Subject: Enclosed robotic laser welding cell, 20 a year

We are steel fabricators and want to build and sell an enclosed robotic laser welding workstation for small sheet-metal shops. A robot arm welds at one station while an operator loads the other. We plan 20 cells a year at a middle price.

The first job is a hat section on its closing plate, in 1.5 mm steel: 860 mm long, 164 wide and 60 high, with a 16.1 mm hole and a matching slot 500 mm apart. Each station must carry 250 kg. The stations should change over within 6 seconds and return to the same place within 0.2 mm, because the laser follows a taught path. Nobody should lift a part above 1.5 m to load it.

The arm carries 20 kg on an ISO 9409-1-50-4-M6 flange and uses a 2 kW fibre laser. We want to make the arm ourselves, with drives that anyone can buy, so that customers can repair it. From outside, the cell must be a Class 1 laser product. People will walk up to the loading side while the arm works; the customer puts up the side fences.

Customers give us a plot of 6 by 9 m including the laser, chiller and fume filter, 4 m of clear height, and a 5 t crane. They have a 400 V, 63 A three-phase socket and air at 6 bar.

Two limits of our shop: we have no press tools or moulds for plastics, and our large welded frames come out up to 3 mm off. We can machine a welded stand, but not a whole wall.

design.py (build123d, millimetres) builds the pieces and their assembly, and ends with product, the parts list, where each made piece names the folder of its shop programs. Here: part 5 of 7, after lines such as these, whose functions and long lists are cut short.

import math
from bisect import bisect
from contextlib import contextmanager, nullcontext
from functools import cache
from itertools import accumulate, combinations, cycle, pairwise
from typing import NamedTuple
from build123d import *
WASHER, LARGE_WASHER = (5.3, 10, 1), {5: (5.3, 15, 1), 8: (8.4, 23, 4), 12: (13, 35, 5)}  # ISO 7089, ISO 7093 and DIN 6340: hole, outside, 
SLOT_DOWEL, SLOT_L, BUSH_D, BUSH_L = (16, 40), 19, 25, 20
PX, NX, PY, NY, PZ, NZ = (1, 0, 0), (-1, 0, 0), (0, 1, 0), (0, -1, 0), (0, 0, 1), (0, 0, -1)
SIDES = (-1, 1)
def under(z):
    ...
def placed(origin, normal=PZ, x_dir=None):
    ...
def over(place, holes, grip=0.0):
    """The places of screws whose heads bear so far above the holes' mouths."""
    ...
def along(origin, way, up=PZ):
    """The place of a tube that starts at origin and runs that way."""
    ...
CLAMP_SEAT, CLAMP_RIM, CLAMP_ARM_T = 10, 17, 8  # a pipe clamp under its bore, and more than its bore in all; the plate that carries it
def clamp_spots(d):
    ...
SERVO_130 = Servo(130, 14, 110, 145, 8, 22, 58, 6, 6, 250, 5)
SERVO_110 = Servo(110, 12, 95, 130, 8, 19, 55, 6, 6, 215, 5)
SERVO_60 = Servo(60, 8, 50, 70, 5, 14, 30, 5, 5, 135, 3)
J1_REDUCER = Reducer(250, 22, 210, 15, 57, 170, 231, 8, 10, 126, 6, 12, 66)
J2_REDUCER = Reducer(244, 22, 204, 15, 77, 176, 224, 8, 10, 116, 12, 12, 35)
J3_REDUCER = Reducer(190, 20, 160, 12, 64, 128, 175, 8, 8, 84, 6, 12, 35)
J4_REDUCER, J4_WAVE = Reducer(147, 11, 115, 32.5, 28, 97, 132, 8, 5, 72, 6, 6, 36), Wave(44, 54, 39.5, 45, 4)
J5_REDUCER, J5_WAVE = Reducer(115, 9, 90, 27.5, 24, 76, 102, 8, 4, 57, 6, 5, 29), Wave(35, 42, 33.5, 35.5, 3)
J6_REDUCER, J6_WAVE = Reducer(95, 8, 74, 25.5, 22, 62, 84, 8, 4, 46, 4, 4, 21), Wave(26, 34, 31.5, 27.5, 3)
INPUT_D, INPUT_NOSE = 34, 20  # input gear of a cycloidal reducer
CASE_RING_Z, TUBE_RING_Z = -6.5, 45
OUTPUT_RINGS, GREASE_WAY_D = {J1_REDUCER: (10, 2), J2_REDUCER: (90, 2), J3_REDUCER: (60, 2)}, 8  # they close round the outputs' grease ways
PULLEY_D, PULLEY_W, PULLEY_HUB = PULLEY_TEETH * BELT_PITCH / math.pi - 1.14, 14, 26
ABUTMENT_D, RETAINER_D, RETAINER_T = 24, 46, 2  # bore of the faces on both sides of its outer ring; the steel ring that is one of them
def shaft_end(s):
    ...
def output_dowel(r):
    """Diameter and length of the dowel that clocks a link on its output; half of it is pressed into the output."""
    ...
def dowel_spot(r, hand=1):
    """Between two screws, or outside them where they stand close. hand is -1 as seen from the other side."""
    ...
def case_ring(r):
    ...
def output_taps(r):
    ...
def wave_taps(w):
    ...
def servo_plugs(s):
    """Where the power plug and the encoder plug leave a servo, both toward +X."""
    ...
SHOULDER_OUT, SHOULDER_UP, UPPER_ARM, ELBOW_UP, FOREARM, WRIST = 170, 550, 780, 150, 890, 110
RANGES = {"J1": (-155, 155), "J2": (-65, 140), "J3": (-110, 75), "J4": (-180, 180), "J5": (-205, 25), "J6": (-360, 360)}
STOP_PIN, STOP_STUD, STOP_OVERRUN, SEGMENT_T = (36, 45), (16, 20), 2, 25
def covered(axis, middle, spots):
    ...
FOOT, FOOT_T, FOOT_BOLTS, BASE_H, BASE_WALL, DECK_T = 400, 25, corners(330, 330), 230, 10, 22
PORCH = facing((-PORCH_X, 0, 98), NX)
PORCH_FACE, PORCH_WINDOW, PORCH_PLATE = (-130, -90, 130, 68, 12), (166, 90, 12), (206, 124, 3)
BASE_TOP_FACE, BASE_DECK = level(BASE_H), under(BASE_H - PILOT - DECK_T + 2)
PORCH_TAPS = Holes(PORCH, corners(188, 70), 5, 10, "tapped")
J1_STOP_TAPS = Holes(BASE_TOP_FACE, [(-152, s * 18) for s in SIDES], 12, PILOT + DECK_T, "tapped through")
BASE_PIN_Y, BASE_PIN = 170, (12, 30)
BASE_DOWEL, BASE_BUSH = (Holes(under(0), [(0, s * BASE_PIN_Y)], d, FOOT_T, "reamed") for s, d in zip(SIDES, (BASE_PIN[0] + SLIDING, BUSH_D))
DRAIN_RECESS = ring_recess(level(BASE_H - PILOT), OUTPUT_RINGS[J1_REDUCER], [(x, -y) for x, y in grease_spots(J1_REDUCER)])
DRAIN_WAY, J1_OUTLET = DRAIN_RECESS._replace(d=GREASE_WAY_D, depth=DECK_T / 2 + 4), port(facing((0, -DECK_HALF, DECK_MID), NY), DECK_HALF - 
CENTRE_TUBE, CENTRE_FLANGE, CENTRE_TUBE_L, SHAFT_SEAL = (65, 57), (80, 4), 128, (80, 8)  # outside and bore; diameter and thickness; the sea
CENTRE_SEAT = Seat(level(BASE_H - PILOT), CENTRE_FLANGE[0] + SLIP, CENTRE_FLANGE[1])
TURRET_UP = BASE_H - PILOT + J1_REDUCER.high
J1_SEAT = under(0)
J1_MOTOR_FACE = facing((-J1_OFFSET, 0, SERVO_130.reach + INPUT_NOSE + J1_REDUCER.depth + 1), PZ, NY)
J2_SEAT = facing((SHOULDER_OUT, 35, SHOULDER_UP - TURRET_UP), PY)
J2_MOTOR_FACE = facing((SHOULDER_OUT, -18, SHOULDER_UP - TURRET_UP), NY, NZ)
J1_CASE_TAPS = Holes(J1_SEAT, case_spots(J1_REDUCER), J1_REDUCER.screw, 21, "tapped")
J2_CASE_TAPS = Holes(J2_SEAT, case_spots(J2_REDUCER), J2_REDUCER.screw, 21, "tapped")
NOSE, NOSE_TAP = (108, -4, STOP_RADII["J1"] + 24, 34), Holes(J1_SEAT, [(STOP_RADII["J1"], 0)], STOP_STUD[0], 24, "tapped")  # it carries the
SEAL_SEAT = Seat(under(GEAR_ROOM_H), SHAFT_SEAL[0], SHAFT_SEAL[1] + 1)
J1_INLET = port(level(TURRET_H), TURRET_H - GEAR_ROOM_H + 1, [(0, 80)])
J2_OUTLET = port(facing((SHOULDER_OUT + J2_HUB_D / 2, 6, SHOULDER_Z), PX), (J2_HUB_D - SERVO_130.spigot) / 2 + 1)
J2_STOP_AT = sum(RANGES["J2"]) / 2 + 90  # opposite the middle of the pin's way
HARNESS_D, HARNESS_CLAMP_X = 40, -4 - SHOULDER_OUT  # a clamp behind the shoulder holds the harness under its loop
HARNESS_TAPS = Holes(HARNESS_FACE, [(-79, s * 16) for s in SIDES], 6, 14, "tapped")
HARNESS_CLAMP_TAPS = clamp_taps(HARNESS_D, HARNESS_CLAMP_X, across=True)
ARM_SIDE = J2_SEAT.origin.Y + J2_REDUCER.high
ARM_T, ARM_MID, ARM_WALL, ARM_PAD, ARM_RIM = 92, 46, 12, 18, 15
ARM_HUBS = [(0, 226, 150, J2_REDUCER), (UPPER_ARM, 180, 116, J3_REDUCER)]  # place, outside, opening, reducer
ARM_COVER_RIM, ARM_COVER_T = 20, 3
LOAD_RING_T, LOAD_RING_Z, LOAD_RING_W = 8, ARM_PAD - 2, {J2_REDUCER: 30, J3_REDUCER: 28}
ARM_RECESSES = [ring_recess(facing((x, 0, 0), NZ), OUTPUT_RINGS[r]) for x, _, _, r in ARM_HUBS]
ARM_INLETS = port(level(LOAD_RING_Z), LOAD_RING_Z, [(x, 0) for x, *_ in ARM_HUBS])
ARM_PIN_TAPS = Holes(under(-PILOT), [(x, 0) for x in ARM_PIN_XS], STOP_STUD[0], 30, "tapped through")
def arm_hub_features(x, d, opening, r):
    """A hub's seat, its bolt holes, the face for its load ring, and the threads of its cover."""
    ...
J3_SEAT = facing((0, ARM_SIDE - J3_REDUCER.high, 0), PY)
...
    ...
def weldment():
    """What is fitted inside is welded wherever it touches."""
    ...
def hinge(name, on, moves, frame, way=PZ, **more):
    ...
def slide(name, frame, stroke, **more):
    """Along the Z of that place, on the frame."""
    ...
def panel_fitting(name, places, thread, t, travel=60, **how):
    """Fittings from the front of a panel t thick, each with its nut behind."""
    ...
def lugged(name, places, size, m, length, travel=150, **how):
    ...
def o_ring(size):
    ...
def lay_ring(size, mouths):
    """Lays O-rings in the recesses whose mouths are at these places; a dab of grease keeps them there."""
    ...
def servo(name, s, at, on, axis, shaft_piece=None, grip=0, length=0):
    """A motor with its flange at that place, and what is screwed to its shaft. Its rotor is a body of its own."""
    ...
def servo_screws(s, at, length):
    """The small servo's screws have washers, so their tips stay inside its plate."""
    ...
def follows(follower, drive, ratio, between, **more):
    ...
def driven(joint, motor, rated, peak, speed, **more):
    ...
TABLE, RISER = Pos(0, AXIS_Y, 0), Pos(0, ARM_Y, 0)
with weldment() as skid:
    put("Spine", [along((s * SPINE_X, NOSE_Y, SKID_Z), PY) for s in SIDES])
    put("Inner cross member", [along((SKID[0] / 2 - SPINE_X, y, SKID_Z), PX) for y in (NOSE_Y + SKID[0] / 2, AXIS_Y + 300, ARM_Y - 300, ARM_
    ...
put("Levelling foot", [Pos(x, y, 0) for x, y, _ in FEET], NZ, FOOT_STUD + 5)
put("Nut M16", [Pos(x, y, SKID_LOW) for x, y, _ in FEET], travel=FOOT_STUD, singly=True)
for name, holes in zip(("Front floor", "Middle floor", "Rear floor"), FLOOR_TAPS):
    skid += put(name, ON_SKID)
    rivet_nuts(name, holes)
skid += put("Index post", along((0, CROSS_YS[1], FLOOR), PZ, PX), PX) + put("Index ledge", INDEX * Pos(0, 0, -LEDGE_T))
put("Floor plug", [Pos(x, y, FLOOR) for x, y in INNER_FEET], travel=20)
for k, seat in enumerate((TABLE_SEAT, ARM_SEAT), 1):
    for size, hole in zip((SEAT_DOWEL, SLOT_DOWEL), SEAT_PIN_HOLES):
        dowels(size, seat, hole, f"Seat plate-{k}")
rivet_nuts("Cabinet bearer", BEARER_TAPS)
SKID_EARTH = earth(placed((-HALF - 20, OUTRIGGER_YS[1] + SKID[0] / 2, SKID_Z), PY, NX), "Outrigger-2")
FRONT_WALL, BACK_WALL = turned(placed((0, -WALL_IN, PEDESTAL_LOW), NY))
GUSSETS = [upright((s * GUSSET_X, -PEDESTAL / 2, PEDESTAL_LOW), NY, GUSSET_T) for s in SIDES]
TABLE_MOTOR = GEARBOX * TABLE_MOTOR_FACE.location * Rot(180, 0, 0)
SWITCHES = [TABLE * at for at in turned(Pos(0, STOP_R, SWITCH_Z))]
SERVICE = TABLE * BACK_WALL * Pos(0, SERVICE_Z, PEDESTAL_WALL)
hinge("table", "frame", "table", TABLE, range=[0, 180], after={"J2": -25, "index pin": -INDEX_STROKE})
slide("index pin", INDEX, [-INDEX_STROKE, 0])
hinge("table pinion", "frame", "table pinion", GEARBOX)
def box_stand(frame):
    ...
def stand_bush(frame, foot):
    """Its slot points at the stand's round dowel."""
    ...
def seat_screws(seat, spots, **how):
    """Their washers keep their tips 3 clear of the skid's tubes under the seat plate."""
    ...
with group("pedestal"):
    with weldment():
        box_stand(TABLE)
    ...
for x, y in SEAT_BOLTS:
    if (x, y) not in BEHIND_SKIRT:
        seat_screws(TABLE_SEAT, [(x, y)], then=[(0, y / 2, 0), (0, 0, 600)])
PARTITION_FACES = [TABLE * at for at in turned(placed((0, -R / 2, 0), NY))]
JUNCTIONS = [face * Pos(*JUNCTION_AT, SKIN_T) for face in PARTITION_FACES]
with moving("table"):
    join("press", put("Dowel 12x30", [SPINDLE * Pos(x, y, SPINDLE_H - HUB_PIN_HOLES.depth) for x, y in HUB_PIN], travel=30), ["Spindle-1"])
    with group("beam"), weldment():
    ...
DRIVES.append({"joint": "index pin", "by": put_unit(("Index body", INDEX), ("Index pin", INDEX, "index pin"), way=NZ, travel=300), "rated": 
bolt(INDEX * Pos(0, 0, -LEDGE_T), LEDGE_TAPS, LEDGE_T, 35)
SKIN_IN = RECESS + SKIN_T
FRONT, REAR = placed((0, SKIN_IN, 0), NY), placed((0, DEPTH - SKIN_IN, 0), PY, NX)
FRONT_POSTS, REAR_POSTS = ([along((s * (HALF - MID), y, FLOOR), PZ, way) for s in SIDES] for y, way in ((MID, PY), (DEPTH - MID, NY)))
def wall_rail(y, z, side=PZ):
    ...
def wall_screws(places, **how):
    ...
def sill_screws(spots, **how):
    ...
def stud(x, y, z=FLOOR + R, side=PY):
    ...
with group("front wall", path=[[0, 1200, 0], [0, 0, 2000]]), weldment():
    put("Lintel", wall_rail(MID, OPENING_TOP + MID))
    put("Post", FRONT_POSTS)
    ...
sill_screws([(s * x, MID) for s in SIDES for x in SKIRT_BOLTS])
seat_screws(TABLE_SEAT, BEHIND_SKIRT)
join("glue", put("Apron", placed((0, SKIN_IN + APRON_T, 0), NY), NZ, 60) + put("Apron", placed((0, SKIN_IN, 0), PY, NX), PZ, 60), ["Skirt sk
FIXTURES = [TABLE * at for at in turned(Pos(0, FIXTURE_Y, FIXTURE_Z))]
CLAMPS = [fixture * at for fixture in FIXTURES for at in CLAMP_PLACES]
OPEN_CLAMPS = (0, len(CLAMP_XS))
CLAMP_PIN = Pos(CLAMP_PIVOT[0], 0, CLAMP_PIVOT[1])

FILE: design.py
with moving("table"):
    for at in JUNCTIONS:
        put_unit(("Junction box", at), *[("Junction socket", at * socket) for socket in JUNCTION_SOCKETS])
    screw(4, 16, [at * Pos(x, y, LUG_T) for at in JUNCTIONS for x, y in lug_spots(JUNCTION_BOX[0])])
    lugged("Station tag", [face * Pos(*TAG_AT, SKIN_T) for face in PARTITION_FACES], TAG_BOX, 4, 16)
    pinned = (0, 3, 4, 7)
    join("press", put("Dowel 20x40", [PADS[k] * Pos(*FIXTURE_PAD_HOLES[1].spots[0]) for k in pinned], travel=40), [pads[k] for k in pinned])
    for k, fixture in enumerate(FIXTURES, 1):
        with group(f"fixture plate {k}", travel=100):
            put("Fixture plate", fixture * Pos(0, 0, -FIXTURE_T))
            locators = [fixture * Pos(x, 0, 0) for x in LOCATOR_XS]
            put("Locator", locators)
            put("Large washer M12", [at * Pos(0, 0, -FIXTURE_T) * FLIP for at in locators], travel=20)
            bolt(locators, LOCATOR_TAP, FIXTURE_T - LOCATOR_SPIGOT[1] + LARGE_WASHER[12][2], 25)
            join("press", put("Dowel 8x24", over(fixture, STAND_SEATS, -STAND_DOWEL[1] / 2), travel=20), [f"Fixture plate-{k}"])
    bolt(PADS, FIXTURE_PAD_HOLES[0], FIXTURE_T, 40)
    with weldment():
        put("Stand foot", CLAMPS)
        put("Blade", [at * UPRIGHT for at in CLAMPS], PY)
    bolt(FIXTURES, STAND_TAPS, STAND_FOOT_T, 30)
    put("Workpiece", [at * Pos(0, 0, WORK_Z) for at in FIXTURES])
    for k, at in enumerate(CLAMPS):
        name, angle = f"clamp {k + 1}", CLAMP_OPEN * (k in OPEN_CLAMPS)
        lever = at * CLAMP_PIN * Rot(0, angle, 0) * CLAMP_PIN.inverse()
        with group(name, direction(at, PX), 100):
            parts = put_unit(("Clamp body", at), ("Clamp lever", lever, name))
            with moving(name):
                put("Finger", lever * UPRIGHT, travel=40)
                bolt(lever * UPRIGHT, FINGER_TAP, CLAMP_LEVER[2] - CLAMP_LEVER[1], 35)
                put("Pressure screw", lever * Pos(0, 0, WORK_Z + 2 * WORK_T - PRESSURE_SQUEEZE), NZ, PRESSURE_L)
                put("Nut M8", over(lever * UPRIGHT, PRESSURE_TAP), travel=25)
        hinge(name, "table", name, at * CLAMP_PIN, PY, range=[-angle, CLAMP_OPEN - angle])
        DRIVES.append({"joint": name, "by": parts, "rated": 60, "peak": 60, "speed": 120})
    bolt([at * UPRIGHT for at in CLAMPS], BLADE_TAPS, CLAMP_GRIP, 50, sunk=CLAMP_BODY[0] - CLAMP_GRIP)
    for at in (fixture * Pos(*BUTTON_BOX[1]) for fixture in FIXTURES):
        put_unit(("Button box", at), *[(name, at * Pos(x, 0, BUTTON_BOX[0][2])) for name, x in zip(("Loaded button", "Station stop"), BOX_BUTTON_XS)])
        screw(5, 12, [at * Pos(x, y, LUG_T) for x, y in lug_spots(BUTTON_BOX[0][0])])
    for name, cases in (("Valve island", [VALVE_ISLAND]), ("Regulator", [REGULATOR]), ("Dump valve", [DUMP_VALVE]), ("Bus box", [BUS_BOX]), ("Sensor box", [(SENSOR_BOX, at) for at in SENSOR_ATS])):
        lugged(name, [fixture * Pos(*at) for fixture in FIXTURES for _, at in cases], cases[0][0], 5, 12)

ARM = Location((0, ARM_Y, ARM_Z), (0, 0, -90))
TURRET = ARM * Pos(0, 0, TURRET_UP)
SHOULDER = TURRET * placed((SHOULDER_OUT, ARM_SIDE, SHOULDER_UP - TURRET_UP), PY, PZ)
ELBOW = TURRET * Pos(SHOULDER_OUT, 0, SHOULDER_UP - TURRET_UP + UPPER_ARM)
HOUSING = ELBOW * Pos(FOREARM, 0, ELBOW_UP)
HAND = HOUSING * Rot(0, 90, 0)
TOOL = HAND * placed((WRIST - TOOL_FLANGE_T, 0, 0), PX, PZ)
LASER = TOOL * Pos(0, 0, TOOL_FLANGE_T)
J1, J2, J3, J4, J5, J6 = (link * seat.location for link, seat in ((TURRET, J1_SEAT), (TURRET, J2_SEAT), (ELBOW, J3_SEAT), (ELBOW, J4_SEAT), (HOUSING, J5_SEAT), (HAND, J6_SEAT)))
J1_MOTOR, J2_MOTOR, J3_MOTOR = (link * face.location * FLIP for link, face in ((TURRET, J1_MOTOR_FACE), (TURRET, J2_MOTOR_FACE), (ELBOW, J3_MOTOR_FACE)))
J4_MOTOR = ELBOW * J4_BACK.location * Pos(J4_CENTRES, 0, MOTOR_PLATE_T) * FLIP
J5_MOTOR, J6_MOTOR = (HOUSING * CHEEK.location * Pos(-c, 0, 0) * Rot(0, 0, 180) for c in (J5_CENTRES, J6_CENTRES))
J4_RIM, J5_RIM, J6_RIM = J4_SEAT.origin.X - J4_WAVE.below - PULLEY_W - BARREL_BACK + MOTOR_PLATE_T, J5_BELT_Y - CHEEK_Y, J6_BELT_Y - CHEEK_Y  # above their motors' flanges
CROSS, CONNECTORS = HAND * placed((0, 0, 0), PY), ARM * PORCH.location
for axis, (on, moves), at in zip(RANGES, pairwise(("frame", "turret", "upper arm", "elbow", "forearm", "wrist", "tool")), (ARM, J2, J3, J4, CROSS, TOOL)):
    hinge(axis, on, moves, at, range=list(RANGES[axis]))
hinge("J4 input", "elbow", "J4 input", J4)
hinge("J5 input", "forearm", "J5 input", CROSS)
hinge("J6 input", "wrist", "J6 input", J6)
hinge("cross shaft", "wrist", "cross shaft", CROSS)


def geared_servo(name, s, at, axis, ratio, length, *rating):
    """A motor whose shaft carries the input gear of its joint's cycloidal reducer."""
    motor = servo(name, s, at, MOVING[-1], axis, f"{axis} input gear", INPUT_NOSE / 2, 25)
    servo_screws(s, at, length)
    follows(f"{axis} motor", axis, ratio, [motor[2], f"{axis} reducer output-1"], unit=True)
    driven(axis, motor, *rating)


def clock(axis, r, output, body):
    """Presses the dowel into a reducer's output."""
    d, length = output_dowel(r)
    with moving(body):
        join("press", put(f"Dowel {d}x{length}", output * Pos(*dowel_spot(r)[0], r.high - length / 2), travel=length), [f"{axis} reducer output-1"])


def cycloidal_unit(axis, case, output, body, r):
    """Its O-rings are stretched or folded into their grooves before it goes in."""
    with group(f"{axis} unit", direction(case), 100):
        put_unit((f"{axis} reducer case", case), (f"{axis} reducer output", output, body))
        put(o_ring(case_ring(r)), case * Pos(0, 0, CASE_RING_Z), in_place="opened")
        clock(axis, r, output, body)
        if r == J1_REDUCER:
            with moving(body):
                put(o_ring((CENTRE_TUBE[0], 2)), output * Pos(0, 0, TUBE_RING_Z), in_place="opened")


def screws_with_stop(axis, middle, link, taps, r, length):
    """The screws of a reducer's case; the long ones hold the stop segment too."""
    long = covered(axis, middle, taps.spots)
    bolt(link, taps._replace(spots=[spot for spot in taps.spots if spot not in long]), r.thick, length)
    put(f"{axis} stop", link * taps.plane.offset(r.thick).location, travel=80)
    bolt(link, taps._replace(spots=long), r.thick + SEGMENT_T, length + SEGMENT_T)


def hub_screws(axis, x, _outside, _opening, r):
    """They hold the upper arm on a reducer's output, through its load ring."""
    put(f"{axis} load ring", SHOULDER * Pos(x, 0, LOAD_RING_Z), travel=ARM_T)
    bolt(SHOULDER * Pos(x, 0, -r.high), output_taps(r), LOAD_RING_Z + LOAD_RING_T, 45)


def pipe_clamp(name, link, d, taps, screws):
    """A clamp on the inner side of its arm, and the arm on its link."""
    face, ((x0, y0), (x1, y1)) = link * screws.plane.location, taps.spots
    at = face * placed(((x0 + x1) / 2, 0, 0), NZ, PY if y0 == y1 else PX)
    with group(f"{name.lower()} clamp", direction(face), 80):
        put(f"{name} arm", face)
        put(f"{name} clamp", at, travel=20)
        screw(taps.d, d + CLAMP_RIM + CLAMP_ARM_T, [at * Pos(x, y, d + CLAMP_RIM) for x, y in clamp_spots(d)])
    bolt(link, screws, CLAMP_ARM_T, 20)


def wave_unit(axis, case, output, body, r):
    put_unit((f"{axis} reducer case", case), (f"{axis} reducer output", output, body), (f"{axis} wave generator", case, f"{axis} input"), travel=r.depth + 30)
    clock(axis, r, output, body)
    follows(f"{axis} input", axis, -WAVE_RATIOS[axis], [f"{axis} wave generator-1", f"{axis} reducer output-1"], unit=True)


def belt(axis, at, drive, pulley, **how):
    """An endless belt, tensioned by the motor's slots. On the open cheek it is rolled over the flanges; "wound" is the nearest word."""
    put(f"{axis} belt", at, **(how or {"in_place": "wound"}))
    COUPLES.append({"follows": f"{axis} motor", "drive": drive, "between": [f"{axis} motor pulley-1", pulley], "belt": f"{axis} belt-1"})


WAVE_RATIOS = {"J4": 80, "J5": 80, "J6": 50}
RISER_TOP = RISER * Pos(0, 0, ARM_Z - RISER_TOP_T)
with group("riser"):
    with weldment():
        box_stand(RISER)
        put("Riser wall", [FRONT_WALL, BACK_WALL], frame=RISER)
        put("Gusset", turned(*GUSSETS, count=4), PX, frame=RISER)
        put("Riser top", RISER_TOP)
    stand_bush(RISER, "Foot plate-2")
for s in SIDES:
    seat_screws(ARM_SEAT, [(x, y) for x, y in SEAT_BOLTS if s * y > 0], then=[(0, s * 60, 0)])
for size, hole in zip((BASE_PIN, SLOT_DOWEL), RISER_PINS):
    dowels(size, RISER_TOP, hole, "Riser top-1")

with group("arm", travel=100):
    with moving("turret"):
        put("Turret", TURRET)
        join("press", put("Shaft seal", TURRET * SEAL_SEAT.plane.offset(-SEAL_SEAT.depth).location, travel=60), ["Turret-1"])
        cycloidal_unit("J1", J1, J1, "frame", J1_REDUCER)
        bolt(TURRET, J1_CASE_TAPS, J1_REDUCER.thick, 40)
        put("Stop pin", over(TURRET, NOSE_TAP), travel=25)
    put("Centre tube", ARM * CENTRE_SEAT.plane.offset(-CENTRE_SEAT.depth).location, NZ, CENTRE_TUBE_L + 10)
    with group("base", NZ, 150):
        put("Arm base", ARM)
        join("press", put("Slotted bush", [at * Rot(0, 0, 90) * FLIP for at in over(ARM, BASE_BUSH)], NZ, 30), ["Arm base-1"])
        lay_ring(OUTPUT_RINGS[J1_REDUCER], over(ARM, DRAIN_RECESS))
        put("Port plug", over(ARM, J1_OUTLET), travel=20)
        put("J1 stop", ARM * BASE_TOP_FACE.location)
        bolt(ARM, J1_STOP_TAPS, SEGMENT_T, 50)
    bolt(J1, output_taps(J1_REDUCER), DECK_T - 2, 40)
    with group("connector plate", direction(CONNECTORS), 80):
        put("Connector plate", CONNECTORS)
        BATTERY_BOARD = CONNECTORS * Pos(0, BOARD_Y, PORCH_PLATE[2] - STANDOFF[1]) * FLIP
        join("press", put("Standoff", [BATTERY_BOARD * Pos(x, y, -STANDOFF[1]) for x, y in BOARD_HOLES], NZ, 12), ["Connector plate-1"])
        panel_fitting("Arm socket", [CONNECTORS * Pos(*ARM_SOCKET_SPOTS[1], PORCH_PLATE[2])], 32, PORCH_PLATE[2])
        rivet_nuts("Connector plate", POWER_TAPS)
        put("Power socket", CONNECTORS * POWER_TAPS.plane.location, travel=40)
        bolt(CONNECTORS, POWER_TAPS, POWER_FLANGE[2], 16)
        put("Battery board", BATTERY_BOARD, travel=30)
        screw(3, 6, [BATTERY_BOARD * Pos(x, y, BOARD[2]) for x, y in BOARD_HOLES])
    bolt(ARM, PORCH_TAPS, PORCH_PLATE[2], 10)
    with moving("turret"):
        geared_servo("Servo 130", SERVO_130, J1_MOTOR, "J1", 120, 30, 980, 2450, 110)
        cycloidal_unit("J2", J2, SHOULDER * Pos(0, 0, -J2_REDUCER.high), "upper arm", J2_REDUCER)
        screws_with_stop("J2", J2_STOP_AT, TURRET, J2_CASE_TAPS, J2_REDUCER, 40)
        pipe_clamp("Harness", TURRET, HARNESS_D, HARNESS_CLAMP_TAPS, HARNESS_TAPS)
        geared_servo("Servo 130", SERVO_130, J2_MOTOR, "J2", 121, 30, 1050, 2700, 140)
        put("Grease nipple", over(TURRET, J1_INLET), travel=20)
        put("Port plug", over(TURRET, J2_OUTLET), travel=20)
    with moving("upper arm"):
        with group("upper arm", direction(SHOULDER), 150):
            put("Upper arm", SHOULDER)
            put("Stop pin", over(SHOULDER, ARM_PIN_TAPS), travel=25)
            put("Grease nipple", over(SHOULDER, ARM_INLETS), travel=ARM_T)
            for recess, (*_, r) in zip(ARM_RECESSES, ARM_HUBS):
                lay_ring(OUTPUT_RINGS[r], over(SHOULDER, recess))
        hub_screws("J2", *ARM_HUBS[0])
    with moving("elbow"), group("elbow", direction(J3, NZ), 100):
        put("Elbow", ELBOW)
        cycloidal_unit("J3", J3, SHOULDER * Pos(UPPER_ARM, 0, -J3_REDUCER.high), "upper arm", J3_REDUCER)
        screws_with_stop("J3", J3_STOP_AT, ELBOW, J3_CASE_TAPS, J3_REDUCER, 35)
        put("Port plug", over(ELBOW, J3_OUTLET), travel=20)
        geared_servo("Servo 110", SERVO_110, J3_MOTOR, "J3", 121, 25, 410, 1030, 134)
    with moving("upper arm"):
        hub_screws("J3", *ARM_HUBS[1])
        for name, hub in zip(("Shoulder cover", "Elbow cover"), ARM_HUBS):
            put(name, SHOULDER * Pos(hub[0], 0, ARM_T))
            bolt(SHOULDER, arm_hub_features(*hub)[3], ARM_COVER_T, 10)
    with moving("elbow"):
        with group("J4 unit", direction(J4), 100):
            wave_unit("J4", J4, J4, "forearm", J4_REDUCER)
            with moving("J4 input"):
                put("J4 input pulley", J4 * under(-J4_WAVE.below).location)
                bolt(J4, wave_taps(J4_WAVE), PULLEY_W, 20)
        bolt(ELBOW, J4_CASE_TAPS, J4_REDUCER.thick, 20)
        belt("J4", ELBOW * placed((J4_SEAT.origin.X - J4_WAVE.below, 0, ELBOW_UP), NX, PZ), "J4 input", "J4 input pulley-1", travel=60)
        with group("J4 drive", direction(J4, NZ), 80):
            put("J4 motor plate", ELBOW * J4_BACK.location)
            motor = servo("Servo 60", SERVO_60, J4_MOTOR, "elbow", "J4")
            servo_screws(SERVO_60, J4_MOTOR, 14)
            with moving("J4 motor"):
                put("J4 motor pulley", J4_MOTOR)
                bolt(J4_MOTOR, shaft_end(SERVO_60), 4, 16)
        driven("J4", motor, 70, 200, 273)
        bolt(ELBOW, J4_PLATE_TAPS, MOTOR_PLATE_T, 16)
    with moving("forearm"):
        put("Forearm flange", J4 * Pos(0, 0, J4_REDUCER.high))
        bolt(J4, output_taps(J4_REDUCER), 10, 20)
        join("glue", put("Wire tube", J4 * Pos(0, 0, J4_REDUCER.high + FLANGE_TOP), travel=10 - WIRE_TUBE_END), ["Forearm flange-1"])
        dowels(SMALL_DOWEL, J4 * Pos(0, 0, J4_REDUCER.high), FLANGE_PIN, "Forearm flange-1")
        put("Forearm tube", J4 * Pos(0, 0, J4_REDUCER.high + FLANGE_T))
        bolt(J4 * Pos(0, 0, J4_REDUCER.high), FOREARM_FLANGE_HOLES[2], TUBE_FLANGE_T, 30, singly=True)
        with group("wrist housing", direction(HOUSING, PX), 150):
            put("Wrist housing", HOUSING, PX)
            dowels(SMALL_DOWEL, HOUSING, HOUSING_PIN, "Wrist housing-1", HOUSING_PIN.depth)
        bolt(HOUSING, HOUSING_TAPS, TUBE_FLANGE_T, 30, singly=True)
        J5_OUTPUT = HAND * J5_SEAT.location
        with group("J5 unit", direction(J5), 60):
            wave_unit("J5", J5, J5_OUTPUT, "wrist", J5_REDUCER)
        bolt(HOUSING, J5_CASE_TAPS, J5_REDUCER.thick, 20)
    with moving("wrist"):
        put("Wrist", HAND, NY)
        bolt(J5_OUTPUT, output_taps(J5_REDUCER), WRIST_WALL, 20)
        with group("bevel box", direction(HAND, NY), 100):
            bevel = put_unit(("Bevel box", HAND), ("Bevel input", CROSS, "cross shaft"), ("Bevel output", HAND * placed((0, 0, 0), PX), "J6 input"))
            put("Wrist lid", HAND * WRIST_BACK.location)
            bolt(HAND, BEVEL_TAPS, WRIST_LID_T, 12)
        follows("cross shaft", "J6 input", 1, bevel[1:], unit=True)
        with group("J6 unit", direction(J6), 80):
            J6_OUTPUT = TOOL * Pos(0, 0, -J6_REDUCER.high)
            wave_unit("J6", J6, J6_OUTPUT, "tool", J6_REDUCER)
            with moving("J6 input"):
                put("J6 hub", J6 * under(-J6_WAVE.below).location)
                bolt(J6, wave_taps(J6_WAVE), J6_HUB_T, 16)
        bolt(HAND, J6_CASE_TAPS, J6_REDUCER.thick, 16)
        bolt(HAND, WRIST_LID_TAPS, WRIST_LID_T, 12)  # only now, when the box's neck and output have found their places
    with moving("cross shaft"):
        put("Cross shaft", CROSS)
    with moving("J5 input"):
        J5_PULLEY = J5 * under(-J5_WAVE.below).location
        with group("J5 pulley", direction(J5_PULLEY), 60):
            put("J5 input pulley", J5_PULLEY)
            bearing = put_unit(("Bearing outer ring", CROSS * Pos(0, 0, CROSS_SHOULDER)), ("Bearing inner ring", CROSS * Pos(0, 0, CROSS_SHOULDER), "cross shaft"))
            join("press", bearing[:1], ["J5 input pulley-1"])
        put("Bearing retainer", J5_PULLEY * Pos(0, 0, PULLEY_W), travel=40)
        bolt(J5, wave_taps(J5_WAVE), PULLEY_W + RETAINER_T, 20)
    with moving("forearm"):
        for axis, at, rating, more in (("J5", J5_MOTOR, (63, 137, 240), {}), ("J6", J6_MOTOR, (22, 56, 375), {"with": "J5"})):
            with group(f"{axis} drive", direction(at), 160):
                put("Wrist motor plate", at)
                driven(axis, servo("Servo 60", SERVO_60, at, "forearm", axis), *rating, **more)
                servo_screws(SERVO_60, at, 14)
                with moving(f"{axis} motor"):
                    put(f"{axis} motor pulley", at)
                    bolt(at, shaft_end(SERVO_60), 4, 16)
        belt("J5", HOUSING * placed((0, J5_BELT_Y, 0), PY, NX), "J5 input", "J5 input pulley-1")
        with moving("cross shaft"):
            put("Cross pulley", CROSS)
            bolt(CROSS, CROSS_TAP, J6_BELT_Y + PULLEY_W - CROSS_END, 12)
        belt("J6", HOUSING * placed((0, J6_BELT_Y, 0), PY, NX), "cross shaft", "Cross pulley-1")
        bolt(HOUSING, WRIST_PLATE_TAPS, MOTOR_PLATE_T, 16)
        put("Belt cover", HOUSING * CHEEK.location)
        bolt(HOUSING, BELT_COVER_TAPS, BELT_COVER_FLANGE, 10)
        put("Bay lid", HOUSING * BAY_SIDE.location, travel=50)
        bolt(HOUSING, BAY_TAPS, BAY_LID[2], 10)
    with moving("tool"):
        put("Tool flange", TOOL, travel=50)
        bolt(J6_OUTPUT, output_taps(J6_REDUCER), 6, 12)
        join("press", put("Dowel 6x16", LASER * Pos(*TOOL_PIN[0], -10), travel=20), ["Tool flange-1"])
        put("Head bracket", LASER, travel=50)
        bolt(TOOL, TOOL_TAPS, BRACKET_T - 7, 20)
        dowels(SMALL_DOWEL, LASER, HEAD_PINS, "Head bracket-1")
        put("Laser head", LASER, travel=50)
        bolt(LASER, BRACKET_HOLES[3], HEAD_FOOT_T, 25, singly=True)
        pipe_clamp("Conduit", LASER, CONDUIT_D, CONDUIT_CLAMP_TAPS, COLLIMATOR_TAPS)
        put("Nozzle", LASER * Pos(BEAM_OFFSET, 0, NOZZLE_Z), travel=20)
bolt(RISER_TOP, RISER_TAPS, FOOT_T - 2, 45, singly=True)

# Rear wall, side walls and roof
with group("rear wall"), weldment():
    put("End rail", wall_rail(DEPTH - MID, FLOOR + R / 2))
    put("Post", REAR_POSTS)
    put("Stud", [stud(x, DEPTH - MID) for x in REAR_STUDS])
    put("Rear nogging", [along((x + R / 2, DEPTH - MID, DOOR_HEAD), PX) for x in REAR_STUDS[:-1]], PY)
    put("End rail", wall_rail(DEPTH - MID, EAVES - R / 2, NZ), NZ)
    for name in ("Rear lower skin", "Rear upper skin"):
        put(name, [REAR * Pos(s * INNER / 2, 0, 0) for s in SIDES])
    put("Inlet cowl", [REAR * Pos(s * INNER / 2 + INLET_AT[0], INLET_AT[1] + INLET[1], SKIN_T + COWL[2]) * FLIP for s in SIDES], NZ)
    put("Wall liner", [placed((s * (WALL_LINER_W + SEAM) / 2, DEPTH - MID - R / 2, 0), NY) for s in SIDES])
rivet_nuts("Post", POST_TAPS)
sill_screws([(x, DEPTH - MID) for x in END_BOLTS])


def on_side(side, y):
    """The place of a skin whose middle is at y."""
    return placed((side * (HALF - SKIN_IN), y, 0), (side, 0, 0), (0, side, 0))


def inside(side, y, z=0.0, x_dir=None):
    """A place on the inner face of a side wall's ribs."""
    return placed((side * (HALF - MID - R / 2), y, z), (-side, 0, 0), x_dir or (0, -side, 0))


def bays(side, first, last):
    return on_side(side, sum(side_skin_span(first, last)) / 2)


HINGE_X, DOORS = HALF - RECESS + HINGE_D / 2, (("front door", SIDE_STUDS[0], 1, "Left", 180), ("rear door", SIDE_STUDS[2], -1, "Right", 178))  # hinge line, hand and swing
for side, name in zip(SIDES, ("left wall", "right wall")):
    x = side * (HALF - MID)
    with group(name, (side, 0, 0), 100), weldment():
        put("Side wall rail", along((x, SIDE_START, FLOOR + R / 2), PY))
        put("End stud", [stud(x, y, side=way) for y, way in zip(SIDE_STUDS[::4], (PY, NY))])
        put("Stud", [stud(x, y) for y in SIDE_STUDS[1 if side < 0 else 2:4]])
        if side > 0:
            MULLION = stud(x, SIDE_STUDS[1], side=NX)
            put("Door mullion", MULLION)
        for length, ys in (("Short", SIDE_STUDS[:2]), ("Long", SIDE_STUDS[2:4])):
            put(f"{length} nogging", [along((x, y + R / 2, DOOR_HEAD), PY) for y in ys], PY)
        put("Long nogging", along((x, SIDE_STUDS[3] + R / 2, LINER_LOW + R / 2), PY), PY)
        put("Side wall rail", along((x, SIDE_START, EAVES - R / 2), PY, NZ), NZ)
        for skin_name, first, last in (("Middle bay", 2, 3), ("Rear bay", 3, 4), ("Upper front", 0, 2), ("Upper rear", 2, 4)):
            put(f"{skin_name} skin", bays(side, first, last))
        put("Wall liner", inside(side, SIDE_STUDS[2] + WALL_LINER_W / 2))
        if side < 0:
            put("Short nogging", along((x, SIDE_STUDS[0] + R / 2, LINER_LOW + R / 2), PY), PY)
            put("Front bay skin", bays(side, 0, 2))
            put("Front liner", inside(side, (FRONT_LINER_Y + SIDE_STUDS[2] - SEAM) / 2))
        else:
            put("Jamb strip", on_side(side, (SIDE_START + 0.5 + SIDE_STUDS[0] - DOOR_SEAM / 2) / 2))
            for _, hung, _, hand, _ in DOORS:
                put(f"{hand} hinge pin", [Pos(HINGE_X, hung, z) for z in HINGE_ZS], PX)
    posts = FRONT_POSTS[side > 0], REAR_POSTS[side > 0]
    for post, hand in zip(posts, (1, -1)):
        put("Packer", post * Pos(0, 0, MID), (0, side * hand, 0), 60)
    sill_screws([(x, y) for y in SIDE_BOLTS], then=[(-side * 100, 0, 0)])
    wall_screws([at for post in posts for at in over(post, POST_TAPS, PACKER_T + RIB[2])], then=[(-side * 100, 0, 0)])

# Straps on bare studs bond each wall to the floor, and the roof and the doors to the right wall
STRAPS = []
for sill, spot, inward, way, floor in (("Skirt sill-1", (-900, MID + R / 2), PY, PX, "Front"), ("End rail-2", (-600, DEPTH - MID - R / 2), NY, PX, "Rear"),
                                       ("Side wall rail-1", (MID + R / 2 - HALF, 2750), PX, NY, "Rear"), ("Side wall rail-3", (HALF - MID - R / 2, 2750), NX, NY, "Rear")):
    on_floor = placed(Vector(*spot, FLOOR) + Vector(way) * 150 + Vector(inward) * 60, PZ, -Vector(way))
    STRAPS.append((earth(placed((*spot, FLOOR + R / 2), inward, way), sill), "frame", earth(on_floor, f"{floor} floor-1")))
EAVES_EARTH = earth(inside(1, 1200, EAVES - R / 2, PY), "Side wall rail-4")
JAMB_EARTHS = [earth(inside(1, hung, LINER_LOW - 100, PZ), jamb) for (_, hung, *_), jamb in zip(DOORS, ("End stud-3", "Stud-9"))]

# The guard lock and a stop button stand inside, between the doors
GUARD_AT, INNER_STOP_AT = (MULLION * Pos(z - FLOOR - R, 0, R / 2) for z in (GUARD_Z, INNER_STOP_Z))
DOOR_BOLTS, BY_THE_DOOR = [f"{name} bolt" for name, *_ in DOORS], [(-60, 0, 0), (0, DOOR_W / 2, 0), (400, 0, 0)]
rivet_nuts("Door mullion", MULLION_TAPS)
lock, *bolts = put_unit(("Guard switch", GUARD_AT), *[("Lock bolt", GUARD_AT * way.location, name) for name, way in zip(DOOR_BOLTS, LOCK_BOLTS)], travel=50)
screw(4, 16, [GUARD_AT * Pos(x, y, LUG_T) for x, y in lug_spots(GUARD_LOCK[0])], then=BY_THE_DOOR)
for name, way, part in zip(DOOR_BOLTS, LOCK_BOLTS, bolts):
    slide(name, GUARD_AT * way.location, [0, LOCK_STROKE])
    DRIVES.append({"joint": name, "by": [lock, part], "rated": 10, "peak": 20, "speed": 200})
lugged("Inner stop", [INNER_STOP_AT], INNER_STOP, 4, 16, travel=50, then=BY_THE_DOOR)

ROOF, HOOD_FOOT = Pos(0, 0, ROOF_Z), ROOF_Z + SKIN_T
ROOF_SIDES, ROOF_ENDS = [along((s * (HALF - MID), ROOF_CAP_T, HEIGHT - MID), PY) for s in SIDES], [wall_rail(y, HEIGHT - MID) for y in (MID, DEPTH - MID)]
DUCT = placed((0, HOOD_Y + HOOD[0] / 2 + SKIN_T, HOOD_FOOT + HOOD[2] / 2), PY)
LAMPS = [placed((0, y, HEIGHT - MID - R / 2), NZ) for y in ROOF_SEAMS]
CAMERA_AT, HANGER_AT = (LAMPS[1] * Pos(x, 0, 0) for x in (CAMERA_X, HANGER_X))
with group("roof"):
    with weldment():
        put("Roof side rail", ROOF_SIDES)
        put("Roof end rail", ROOF_ENDS)
        put("Roof cap", [placed((s * (HALF - MID), y, HEIGHT - MID), way) for s in SIDES for y, way in ((ROOF_CAP_T, NY), (DEPTH - ROOF_CAP_T, PY))])
        for name, ys in (("Roof rib", ROOF_RIBS), ("Lamp rib", ROOF_SEAMS[:1]), ("Camera rib", ROOF_SEAMS[1:])):
            put(name, [wall_rail(y, HEIGHT - MID) for y in ys])
        put("Hood rib", [along((s * (HOOD[0] / 2 - 10), ROOF_SEAMS[0] + R / 2, HEIGHT - MID), PY) for s in SIDES])
        for name in ("Front roof skin", "Middle roof skin", "Rear roof skin"):
            put(name, ROOF)
        put("Hood", Pos(0, HOOD_Y, HOOD_FOOT + HOOD[2]) * FLIP, NZ)
        put("Hood front", placed((0, HOOD_Y - HOOD[0] / 2, HOOD_FOOT), NY))
        put("Hood back", placed((0, HOOD_Y + HOOD[0] / 2, HOOD_FOOT), PY, NX))
        put("Duct collar", DUCT)
    for name in ("Roof side rail", "Roof end rail", "Lamp rib", "Camera rib"):
        rivet_nuts(name, *TUBES[name.lower()][2])
    lugged("Cabin lamp", LAMPS, LAMP, 4, 16)
    lugged("Camera", [CAMERA_AT], CAMERA, 4, 16)
    lugged("Conduit hanger", [HANGER_AT], HANGER, 4, 16)
    BALANCER_AT = on_studs("Balancer", placed((10 - HOOD[0] / 2, HOOD_Y, HEIGHT - MID - R / 2), NZ, PY), lug_spots(BALANCER[0]), LUG_T, "Hood rib-1")
    STRAPS.append((EAVES_EARTH, "frame", earth(placed((INNER, 1350, HEIGHT - MID), NX, NY), "Roof side rail-2")))
for side, rail in zip(SIDES, ROOF_SIDES):
    for at in over(rail, TUBES["roof side rail"][2][0], RIB[2]):
        wall_screws([at], then=[(-side * 300, 0, 0), (0, SIDE_STUDS[0] + DOOR_W / 2 - at.position.Y, 0), (0, 0, DOOR_HEAD - EAVES - 100), (WIDTH, 0, 0)])
wall_screws([at for rail in ROOF_ENDS for at in over(rail, TUBES["roof end rail"][2][0], RIB[2])])


# Doors
def latch(name, at, door, grip, size, body="Latch body", **how):
    """A quarter turn latch in a door's skin; its cam points along the x of that place."""
    parts = put_unit((body, at), (f"{size} latch handle", at, name), travel=80)
    put(f"Panel nut M{BUTTON}", at * Pos(0, 0, -SKIN_T), NZ, 70, **how)
    with moving(name):
        put(f"{size} cam", at * Pos(0, 0, -grip - CAM_T), NZ, 30, **how)
        put("Washer M5", at * Pos(0, 0, -grip - CAM_T - WASHER[2]), NZ, 30, **how)
        bolt(at, latch_tap(grip), 0.2 + WASHER[2], 10, sunk=20, **how)
    hinge(name, door, name, at, range=[0, 90], holds_by=parts)


DOOR_GRIP, CABINET_GRIP = R + SKIN_T + CAM_PLAY, CABINET_DOOR_H + KEEPER_Y
for (name, hung, way, hand, most), jamb_earth in zip(DOORS, JAMB_EARTHS):
    y, x, (width, low, high) = (hung + SIDE_STUDS[1]) / 2, HALF - MID, DOOR_FRAME
    with moving(name):
        with group(name, turn={"at": [HINGE_X, hung, 0], "axis": [0, 0, -way], "angle": 90}, path=[[0, 0, HINGE_LIFT + 2], [200, 0, 0]]):
            with weldment():
                put("Door skin", placed((HALF - RECESS - SKIN_T * (way > 0), y, 0), (way, 0, 0), (0, way, 0)))
                hinged = put("Hinge stile", stud(x, y - way * (width - R) / 2, low, NX))
                stile = stud(x, y + way * (width - R) / 2, low, NX)
                put("Latch stile", stile)
                put("Door rail", [along((x, y - width / 2 + R, z), PY, NX) for z in (low + R / 2, DOOR_RAIL_Z, high - R / 2)])
                put("Door liner", inside(1, y))
                put(f"{hand} hinge socket", [Pos(HINGE_X, hung, z) for z in HINGE_ZS], PX)
            rivet_nuts("Latch stile", DOOR_TAG_TAPS, last=1)
            lugged("Door tag", [stile * Pos(GUARD_Z - low, 0, R / 2) * Rot(0, 0, 180 * (way > 0))], DOOR_TAG, 4, 16)
            STRAPS.append((jamb_earth, name, earth(inside(1, y - way * (width - R) / 2, LINER_LOW + 100, NZ), hinged[0])))
        reach = way * (DOOR_W / 2 - LOCK_INSET)
        latch(f"{name} latch", placed((HALF - RECESS, y + reach, LOCK_Z), PX, (0, way, 0)), name, DOOR_GRIP, "Door", then=[(0, -reach, WINDOW_Z - LOCK_Z)])
        put("Window gasket", on_side(1, y) * Pos(0, WINDOW_Z, 0), in_place="wound")
        put("Window pane", on_side(1, y) * Pos(0, WINDOW_Z, 0), travel=30)
    hinge(name, "frame", name, Pos(HINGE_X, hung, 0), (0, 0, -way), range=[0, most], after={f"{name} latch": 90})

# Fittings of the walls
TOWER, MONITOR_HOLE = FRONT * Pos(*TOWER_AT, SKIN_T), FRONT * Pos(*MONITOR_GROMMET[0])
SIDE_HOLE, REAR_HOLES = bays(-1, 0, 2) * Pos(*SIDE_GROMMET[0]), [REAR * Pos(s * INNER / 2, 0, 0) * Pos(*SERVICE_GROMMET[0]) for s in SIDES]
with group("monitor", NY):
    put("Monitor bracket", MONITOR_BRACKET_AT)
    rivet_nuts("Monitor bracket", BRACKET_TAPS)
    put("Monitor", MONITOR_AT)
    bolt(MONITOR_AT, MONITOR_TAPS, BRACKET_SHEET, 12)
bolt(MONITOR_BRACKET_AT, BRACKET_TAPS, SKIN_T + FLOOR_T, 25)
rivet_nuts("Header left skin", NAME_PLATE_TAPS, TOWER_TAPS)
put("Name plate", FRONT * Pos(*NAME_PLATE_AT, SKIN_T))
bolt(FRONT, NAME_PLATE_TAPS, SKIN_T, 14)
put_unit(("Tower base", TOWER), *[(f"{colour} lens", TOWER * placed((0, TOWER_FOOT + k * TOWER_TIER, TOWER_OUT), PY)) for k, colour in enumerate(("Green", "Amber", "Red"))])
bolt(FRONT, TOWER_TAPS, LUG_T, 16)
put("Monitor grommet", MONITOR_HOLE, travel=20)
put("Middle grommet", [FRONT * Pos(*MIDDLE_GROMMET[0]), REAR_HOLES[0]], travel=20)
put("Blind grommet", FRONT * Pos(*BLIND_GROMMET[0]), travel=20)
put("Service grommet", SIDE_HOLE, travel=20)
put("Conduit grommet", REAR_HOLES[1], travel=20)

# Electrical cabinet
CABINET_BACK = CABINET_AT * placed((0, CABINET[1], CABINET[2] / 2), NY)
MOUNTED = CABINET_BACK * Pos(0, 0, SKIN_T + SPACER_L + MOUNTING[2])
CABINET_HINGE = CABINET_AT * Pos(CABINET[0] / 2 + HINGE_D / 2, 0, 0)
CABINET_HINGES = [CABINET_HINGE * Pos(0, 0, z) for z in (130, CABINET[2] - 130)]
GLANDS = [CABINET_AT * placed((x, y, 0), NZ) for x, y in CABINET_GLANDS]
OVER_THE_FRAME = [(0, 0, 2 * FRAME_RIM), (0, -CABINET[1], 0)]
with group("cabinet", travel=200):
    with weldment():
        put("Cabinet floor", CABINET_AT)
        put("Cabinet shell", CABINET_BACK, PY)
        put("Latch keeper", CABINET_AT * placed(((KEEPER[0] - FRAME[0]) / 2, KEEPER_Y, CABINET_LATCH[1]), NY))
        put("Cabinet frame", CABINET_AT * placed((0, CABINET_FLOOR_T, CABINET[2] / 2), NY))
        put("Cabinet top", CABINET_AT * Pos(0, 0, CABINET[2] - CABINET_FLOOR_T))
        put("Cabinet hood", CABINET_AT * Pos(0, CABINET[1] / 2, CABINET[2] + CABINET_HOOD_H) * FLIP, NZ)
        put("Cabinet hinge pin", CABINET_HINGES, PX)
    panel_fitting("Gland M32", GLANDS, 32, CABINET_FLOOR_T)
    SHELL_EARTH = earth(CABINET_AT * Pos(120, 60, CABINET_FLOOR_T) * Rot(0, 0, 180), "Cabinet floor-1", then=OVER_THE_FRAME)
    spacers = [CABINET_BACK * Pos(x, y, SKIN_T) for x, y in SPACER_SPOTS]
    put("Spacer", spacers, travel=50)
    screw(SPACER_TAP.d, SPACER_SCREW_L, [at * Pos(0, 0, -SKIN_T) * FLIP for at in spacers])
    AIR = on_studs("Air unit", CABINET_AT * placed((AIR_UNIT_AT[0], CABINET[1], AIR_UNIT_AT[1]), PY, NX), lug_spots(AIR_UNIT[0]), LUG_T, "Cabinet shell-1")
bolt(BEARERS_AT, BEARER_TAPS, CABINET_FLOOR_T, WALL_BOLT_L, then=OVER_THE_FRAME)
with group("mounting plate", NY, 450):
    put("Mounting plate", MOUNTED * Pos(0, 0, -MOUNTING[2]))
    rails = put("Rail", [MOUNTED * Pos(0, y, 0) for y in RAIL_YS])
    screw(5, 6, [MOUNTED * Pos(x, y, 1) for y in RAIL_YS for x, _ in RAIL_SCREWS])
    for name, (_, _, _, rail, xs) in MODULES.items():
        join("snap", put(name.capitalize(), [MOUNTED * Pos(x, RAIL_YS[rail], 0) for x in xs], travel=20), [rails[rail]])
    put("Earth lug", MOUNTED * Pos(*EARTH_AT))
    screw(5, 8, [MOUNTED * Pos(*EARTH_AT, EARTH_LUG_T)])
    lugged("Servo drive", [MOUNTED * Pos(*SERVO_DRIVE_AT)], SERVO_DRIVE, 5, 10)
    lugged("Wobble controller", [MOUNTED * Pos(*WOBBLE_BOX_AT)], WOBBLE_BOX, 5, 10)
bolt(spacers, SPACER_TAP, MOUNTING[2], SPACER_SCREW_L)
MAIN_SWITCH, CABINET_DOOR = CABINET_AT * placed(MAIN_SWITCH_AT, NX), CABINET_AT * placed((0, -CABINET_DOOR_H, CABINET[2] / 2), PY, NX)
panel_fitting("Main switch", [MAIN_SWITCH], BUTTON, SKIN_T)
put("Switch block", MAIN_SWITCH, NZ, 40)
with moving("cabinet door"), group("cabinet door", path=[[0, 0, CAPTIVE_PIN_L + 2], [0, -80, 0]]):
    with weldment():
        put("Cabinet door", CABINET_DOOR)
        put("Cabinet hinge socket", CABINET_HINGES, PX)
    join("glue", put("Cabinet gasket", CABINET_DOOR * Pos(0, 0, SKIN_T), travel=40), ["Cabinet door-1"])
    DOOR_EARTH = earth(CABINET_DOOR * Pos(-230, -250, SKIN_T), "Cabinet door-1")
    latch("cabinet latch", CABINET_AT * placed((CABINET_LATCH[0], -CABINET_DOOR_H, CABINET_LATCH[1]), NY, NX), "cabinet door", CABINET_GRIP, "Cabinet", "Cabinet latch body")
put("Large washer M5", [at * Pos(0, 0, CAPTIVE_PIN_L) for at in CABINET_HINGES], travel=20)
bolt(CABINET_HINGES, HINGE_TAP, LARGE_WASHER[5][2], 10)
hinge("cabinet door", "frame", "cabinet door", CABINET_HINGE, range=[0, 100], after={"cabinet latch": 90})
PENDANT_AT = CABINET_AT * Pos(-60, 170, CABINET[2] + CABINET_HOOD_H)
join("rests", put("Pendant", PENDANT_AT), ["Cabinet hood-1"])

# Console
FOOT_TOP, FACE = CONSOLE_FEET_H + CONSOLE_FOOT[2], CONSOLE_AT * FACE_AT
CONSOLE_GLAND = CONSOLE_AT * placed((0, CONSOLE_FOOT[1] / 2, FOOT_TOP - CONSOLE_GLAND_DROP), PY)
STRIPS = [FACE * Pos(s * STRIP_X, FACE_L / 2, -STRIP[2]) for s in SIDES]
with group("console"):
    with weldment():
        put("Console foot", CONSOLE_AT * Pos(0, 0, FOOT_TOP) * FLIP)
        put("Ballast", CONSOLE_AT * Pos(0, 0, CONSOLE_FEET_H), NZ)
        put("Console column", CONSOLE_AT * along((0, 0, FOOT_TOP), PZ, PY), PX)
        put("Console gusset", turned(upright((CONSOLE_COLUMN[0] / 2, 0, FOOT_TOP), PX, 5), upright((0, CONSOLE_COLUMN[1] / 2, FOOT_TOP), PY, 5)), PX, frame=CONSOLE_AT)
        put("Desk shell", CONSOLE_AT * Pos(0, 0, CONSOLE_LOW))
        put("Desk side", [placed((x, 0, CONSOLE_LOW), PX) for x in (-DESK_W / 2, DESK_W / 2 - SKIN_T)], PY, frame=CONSOLE_AT)
        put("Desk strip", STRIPS)
    DESK_STRIP = on_studs("Desk terminals", CONSOLE_AT * Pos(0, DESK_TERMINALS_Y, CONSOLE_LOW + SKIN_T), lug_spots(DESK_TERMINALS[0]), LUG_T, "Desk shell-1")
    put("Rubber foot", [CONSOLE_AT * Pos(x, y, 0) for x, y in BALLAST_TAPS.spots], NZ, 20)
    put("Gland M32", CONSOLE_GLAND, travel=30)
    put("Panel nut M32", CONSOLE_GLAND * Pos(0, 0, -CONSOLE_FOOT[3]), NZ, 85)
    with group("faceplate", direction(FACE), 100):
        put("Faceplate", FACE)
        TOUCH_PANEL = FACE * Pos(0, PANEL_Y, FACE_T)
        JOINS.append([*put_unit(("Touch panel", TOUCH_PANEL), ("Touch screen", TOUCH_PANEL)), "glue"])
        bolt(TOUCH_PANEL, PANEL_TAPS, FACE_T, 8)
        for name, x in zip(("Key switch", "Selector", "Ready lamp", "Start button", "Stop button"), BUTTON_XS):
            panel_fitting(name, [FACE * Pos(x, BUTTON_Y, FACE_T)], BUTTON, FACE_T)
        join("glue", put("Legend plate", [FACE * Pos(x, LEGEND_Y, FACE_T) for x in LEGEND_XS], travel=20), ["Faceplate-1"])
    bolt(STRIPS, STRIP_TAPS, FACE_T, 8)

# What stands and lies beside the cabin
LEAN = math.radians(CURTAIN_LEAN)
LEANING = [along((-HALF - CURTAIN_SHORT * math.sin(LEAN) - CURTAIN[0] * (math.cos(LEAN) / 2 + k / math.cos(LEAN)), MID + CURTAIN[1] / 2, CURTAIN[0] / 2 * math.sin(LEAN)), (math.sin(LEAN), 0, math.cos(LEAN)), NY)
           for k in range(2)]
LYING, MAINS_PLUG = [along((x, -300, 0), NY) for x in (560, 480)], placed((-1750, 1000, 52), PY)
COUPLINGS = [placed((-1640, 1200, 10), PY), placed((-1050, SERVICES_Y + 900, 10), PY)]  # for the shop's air, and for the shield gas
for k, at in enumerate(LEANING, 1):
    with moving(f"leaning curtain {k}"):
        put("Short light curtain", at)
    JOINTS.append({"name": f"leaning curtain {k}", "type": "slide", "on": "frame", "moves": f"leaning curtain {k}", "at": point(at), "axis": list(NY), "range": [0, 600], "loose": True})
BESIDE = put("Long light curtain", LYING) + put("Mains plug", MAINS_PLUG, NY) + put("Coupling", COUPLINGS, NY)
BESIDE += [c for name, size in SERVICES.items() for c in put(name.capitalize(), Pos(size[3], SERVICES_Y, 0))]


def copies(name, part):
    """The copies of a piece, each at its place."""
    SHAPES.update({f"{name}-{k}": at * part for k, at in enumerate(PLACES[name], 1)})
    return [SHAPES[f"{name}-{k + 1}"] for k in range(len(PLACES[name]))]


def seams(names):
    """The pairs of a weldment that touch."""
    boxes = {name: SHAPES[name].bounding_box() for name in names}
    meet = lambda a, b: sorted(min(p, q) - max(r, s) for p, q, r, s in zip(a.max, b.max, a.min, b.min))
    return [[a, b, "weld"] for a, b in combinations(names, 2) if (lap := meet(boxes[a], boxes[b]))[0] > -0.01 and lap[1] > 0.5 and lap[2] > 10 and SHAPES[a].distance_to(SHAPES[b]) < 0.01]


SHAPES = {}


# ======================================================================================================================
# Cables and hoses. In the cabin they are tied to the ribs, and in the arm they run in a braided sleeve
# ======================================================================================================================
CABLES, BLACK_CABLE, ORANGE_CABLE, GREEN_CABLE, WHITE_HOSE = [], "black rubber", "#d9701e plastic", "#3d7a45 plastic", "#e8e8e4 plastic"
EARTH_WIRE, VALVE_GLAND, WOBBLE_GLAND = "green and yellow plastic", 9, 10


def via(body, frame, *points):
    """Points of a cable that move with that body: x, y and z in the frame, and the way that it runs there, where that is fixed."""
    return [(body, (frame * Pos(p[:3])).position, Vector(direction(frame, p[3])) if p[3:] else None) for p in points]


def aimed(points):
    """Where a point has no way of its own, it takes the mean of the runs before and after it."""
    runs = [(b[1] - a[1]).normalized() for a, b in zip(points, points[1:])]
    return [(body, at, way or (before + after).normalized()) for (body, at, way), before, after in zip(points, runs[:1] + runs, runs + runs[-1:])]


def beside(points, radius, angle):
    """The same way, moved off its middle line as one strand of a bundle."""
    strand, side = [], Vector(1, 2, 3)
    for body, at, way in aimed(points):
        side = (side - way * side.dot(way)).normalized()
        strand.append((body, at + (side * math.cos(math.radians(angle)) + way.cross(side) * math.sin(math.radians(angle))) * radius, way))
    return strand


def bent(*corners, bend=60):
    """Straight runs along the cabin from corner to corner, with a bend at each. The first and the last point only aim the runs."""
    points = [Vector(p) for p in corners]
    ways = [(b - a).normalized() for a, b in zip(points, points[1:])]
    return [("frame", at + way * side * bend, way) for at, *both in zip(points[1:], ways, ways[1:]) for side, way in zip(SIDES, both)]


def cable(d, finish, *runs):
    CABLES.append({"d": d, "finish": finish, "through": [[body, listed(at), listed(way)] for body, at, way in aimed([p for run in runs for p in run])]})


def fixed(*points):
    return via("frame", HERE, *points)


def coil(x, y, radius, d, start, turns):
    """Loose turns on the floor, anticlockwise from the angle start; each lies on the one before."""
    return fixed(*[(x + r * math.cos(a) + 30 * math.sin(a / 3), y + r * math.sin(a), d / 2 + 1 + d * k / 6 * 0.8, (-math.sin(a), math.cos(a), 0))
                   for k in range(round(6 * turns) + 1) for a, r in [(math.radians(start + 60 * k), radius * (1 - 0.2 * math.sin(k * 0.45) ** 2))]])


def plug(s, motor, body, which):
    """Into the power plug or the encoder plug of a servo."""
    return via(body, motor, (*servo_plugs(s)[which], NX))


def into_cabinet(gland, x=0.0, y=0.0):
    """From below through a gland to the terminals."""
    gx, gy = CABINET_GLANDS[gland]
    return via("frame", CABINET_AT * Pos(gx + x, gy + y, 0), (0, 0, -40, PZ), (0, 0, 12, PZ)) + via("frame", MOUNTED, (gx + x, RAIL_YS[2] + y, MODULES["terminals"][2], NZ))


def under_cabinet(gland, d, x=0.0, y=0.0):
    """From behind along the floor, and up into the cabinet."""
    return fixed((CABINET_X + CABINET_GLANDS[gland][0] + x, OUTRIGGER_YS[1] + 20, d / 2 + 1, NY)) + into_cabinet(gland, x, y)


def module(name, k, x=0.0, edge=1):
    """Out of a module's upper or lower terminals."""
    _, h, depth, rail, xs = MODULES[name]
    return via("frame", MOUNTED, (xs[k] + x, RAIL_YS[rail] + edge * 0.4 * h, 0.65 * depth, PZ))


def backward(run):
    return [(body, at, way and -way) for body, at, way in run[::-1]]


# Mains and console
cable(24, BLACK_CABLE, via("frame", MAINS_PLUG, (0, 0, 0, NZ)), fixed((-1640, 640, 13), (-1585, 300, 13, NY), (-1600, -60, 13)), backward(coil(-1740, -280, 230, 24, 200, 2.5)),
      fixed((-2090, -300, 13), (-2310, 100, 13, PY), (-2260, 660, 13)), under_cabinet(0, 24))
cable(12, WHITE_HOSE, via("frame", COUPLINGS[0], (0, 0, 0, NZ)), fixed((-1720, 860, 7), (-1900, 640, 200, PZ)), via("frame", AIR, (AIR_UNIT[0] / 2 + 70, -90, AIR_PORT_Z, PY), (AIR_UNIT[0] / 2, 0, AIR_PORT_Z, NX)))
cable(6, BLACK_CABLE, via("frame", AIR, (-20, 0, AIR_UNIT[2], PZ), (-20, -80, AIR_UNIT[2] + 60, NY), (-20, -540, AIR_UNIT[2] + 60, NY)), under_cabinet(VALVE_GLAND, 6))
cable(24, BLACK_CABLE, via("frame", DESK_STRIP, (0, -DESK_TERMINALS[1] / 2, 30, NY), (0, 25 - DESK_TERMINALS_Y, 30)), via("frame", CONSOLE_AT, (0, 0, CONSOLE_LOW - 15, NZ), (0, 0, FOOT_TOP + 45, NZ)), via("frame", CONSOLE_GLAND, (0, 0, -230, PZ), (0, 0, 40, PZ)),
      fixed((1970, -1620, 13), (2100, -1450, 13), (2170, -1100, 13)), coil(1975, -760, 230, 24, 0, 3), fixed((2280, -300, 40), (2150, 60, 13)), coil(1830, 30, 230, 24, 80, 3),
      fixed((1560, 420, 13), (1000, 720, 13, NX), (-1400, 760, 13, NX), (-1900, 740, 13)), under_cabinet(1, 24))

# The table's motor, and the light curtains
for which, d, finish, x in ((0, 14, ORANGE_CABLE, -4.5), (1, 8, GREEN_CABLE, 7)):
    out = backward(plug(SERVO_130, TABLE_MOTOR, "frame", which))
    cable(d, finish, out, fixed((out[0][1].X, -100, 200), (out[0][1].X, 60, d / 2 + 1, PY), (250, 660 + 2 * x, d / 2 + 1, NX), (-1780, 660 + 2 * x, d / 2 + 1, NX)), under_cabinet(2, d, x))


def spare_lead(k, turns):
    """Each curtain's lead is 10 m long, and the furthest place on site needs 6.5; until then the rest lies coiled behind the cabinet."""
    x, y, r = -2130, 1050 + 430 * k, 180
    out, back = x + r + 60 + 10 * k, x - r - 50 - 10 * k
    return fixed((out, 860, 32, PY)) + coil(x, y, r, 6, 0, turns) + fixed((back, 880, 32, NY), (x, 700 - 10 * k, 32, PX)) + under_cabinet(3, 6, 5 - 10 * (k // 2), 10 * (k % 2) - 5)


for k, (at, turns) in enumerate(zip(LEANING, (7.5, 6.5))):
    cable(6, BLACK_CABLE, via(f"leaning curtain {k + 1}", at, (30, 0, CURTAIN[1], PZ)), fixed((-1690 - 90 * k, -110, 4), (-1650 - 10 * k, 120, 4, PY), (-1690 - 10 * k, 560, 4, PY)), spare_lead(k, turns))
for k, (at, turns) in enumerate(zip(LYING, (3.5, 2.5))):
    cable(6, BLACK_CABLE, via("frame", at, (0, 0, CURTAIN[1] / 2, NX)), fixed((440 - 10 * k, 30, 4, PY), (250, 635 - 10 * k, 4, NX), (-1700, 635 - 10 * k, 4, NX)), spare_lead(k + 2, turns))


# From the cabinet into the cabin
SIDE_LANES, AIR_LANE = {4: (-16, 10), 5: (16, 0), WOBBLE_GLAND: (0, 22)}, (-10, -17)  # where each gland's cables, and the hoses, pass the wall


def through_side(dy, dz):
    return via("frame", SIDE_HOLE, (-dy, dz, 20, NZ), (-dy, dz, -60, NZ))


def into_cabin(gland, x, y):
    dy, dz = SIDE_LANES[gland][0] + y, SIDE_LANES[gland][1] + x
    return backward(into_cabinet(gland, x, y)) + fixed((-1660, 330 + dy, 130 + dz, PX), (-1560, 360 + dy, 240 + dz)) + through_side(dy, dz)


def air_to_cabin(x, y):
    dy, dz = AIR_LANE[0] + y, AIR_LANE[1] + x
    return via("frame", AIR, (-AIR_UNIT[0] / 2, 2 * x, AIR_PORT_Z + 2 * y, NX)) + fixed((-1580, 600 + dy, 580 + dz), (-1570, 500 + dy, 420 + dz)) + through_side(dy, dz)


def into_pedestal(k, x, y):
    """Along the floor, and through a gland of the service lid."""
    at = SERVICE * Pos(SERVICE_GLANDS[k][0] + x, y, 0)
    return fixed((-1100, 500 + 30 * k + x, FLOOR + 8, PX), (-300, 640 + 30 * k + x, FLOOR + 8, PX)) + via("frame", at, (0, 0, 60, NZ), (0, 0, -30, NZ))


for k, at in enumerate(SWITCHES):
    cable(5, BLACK_CABLE, into_cabin(4, 8 * k - 4, -8), into_pedestal(k, 0, 0), via("frame", at, (0, -70, -130), (0, 0, -75, PZ), (0, 0, -40, PZ)))
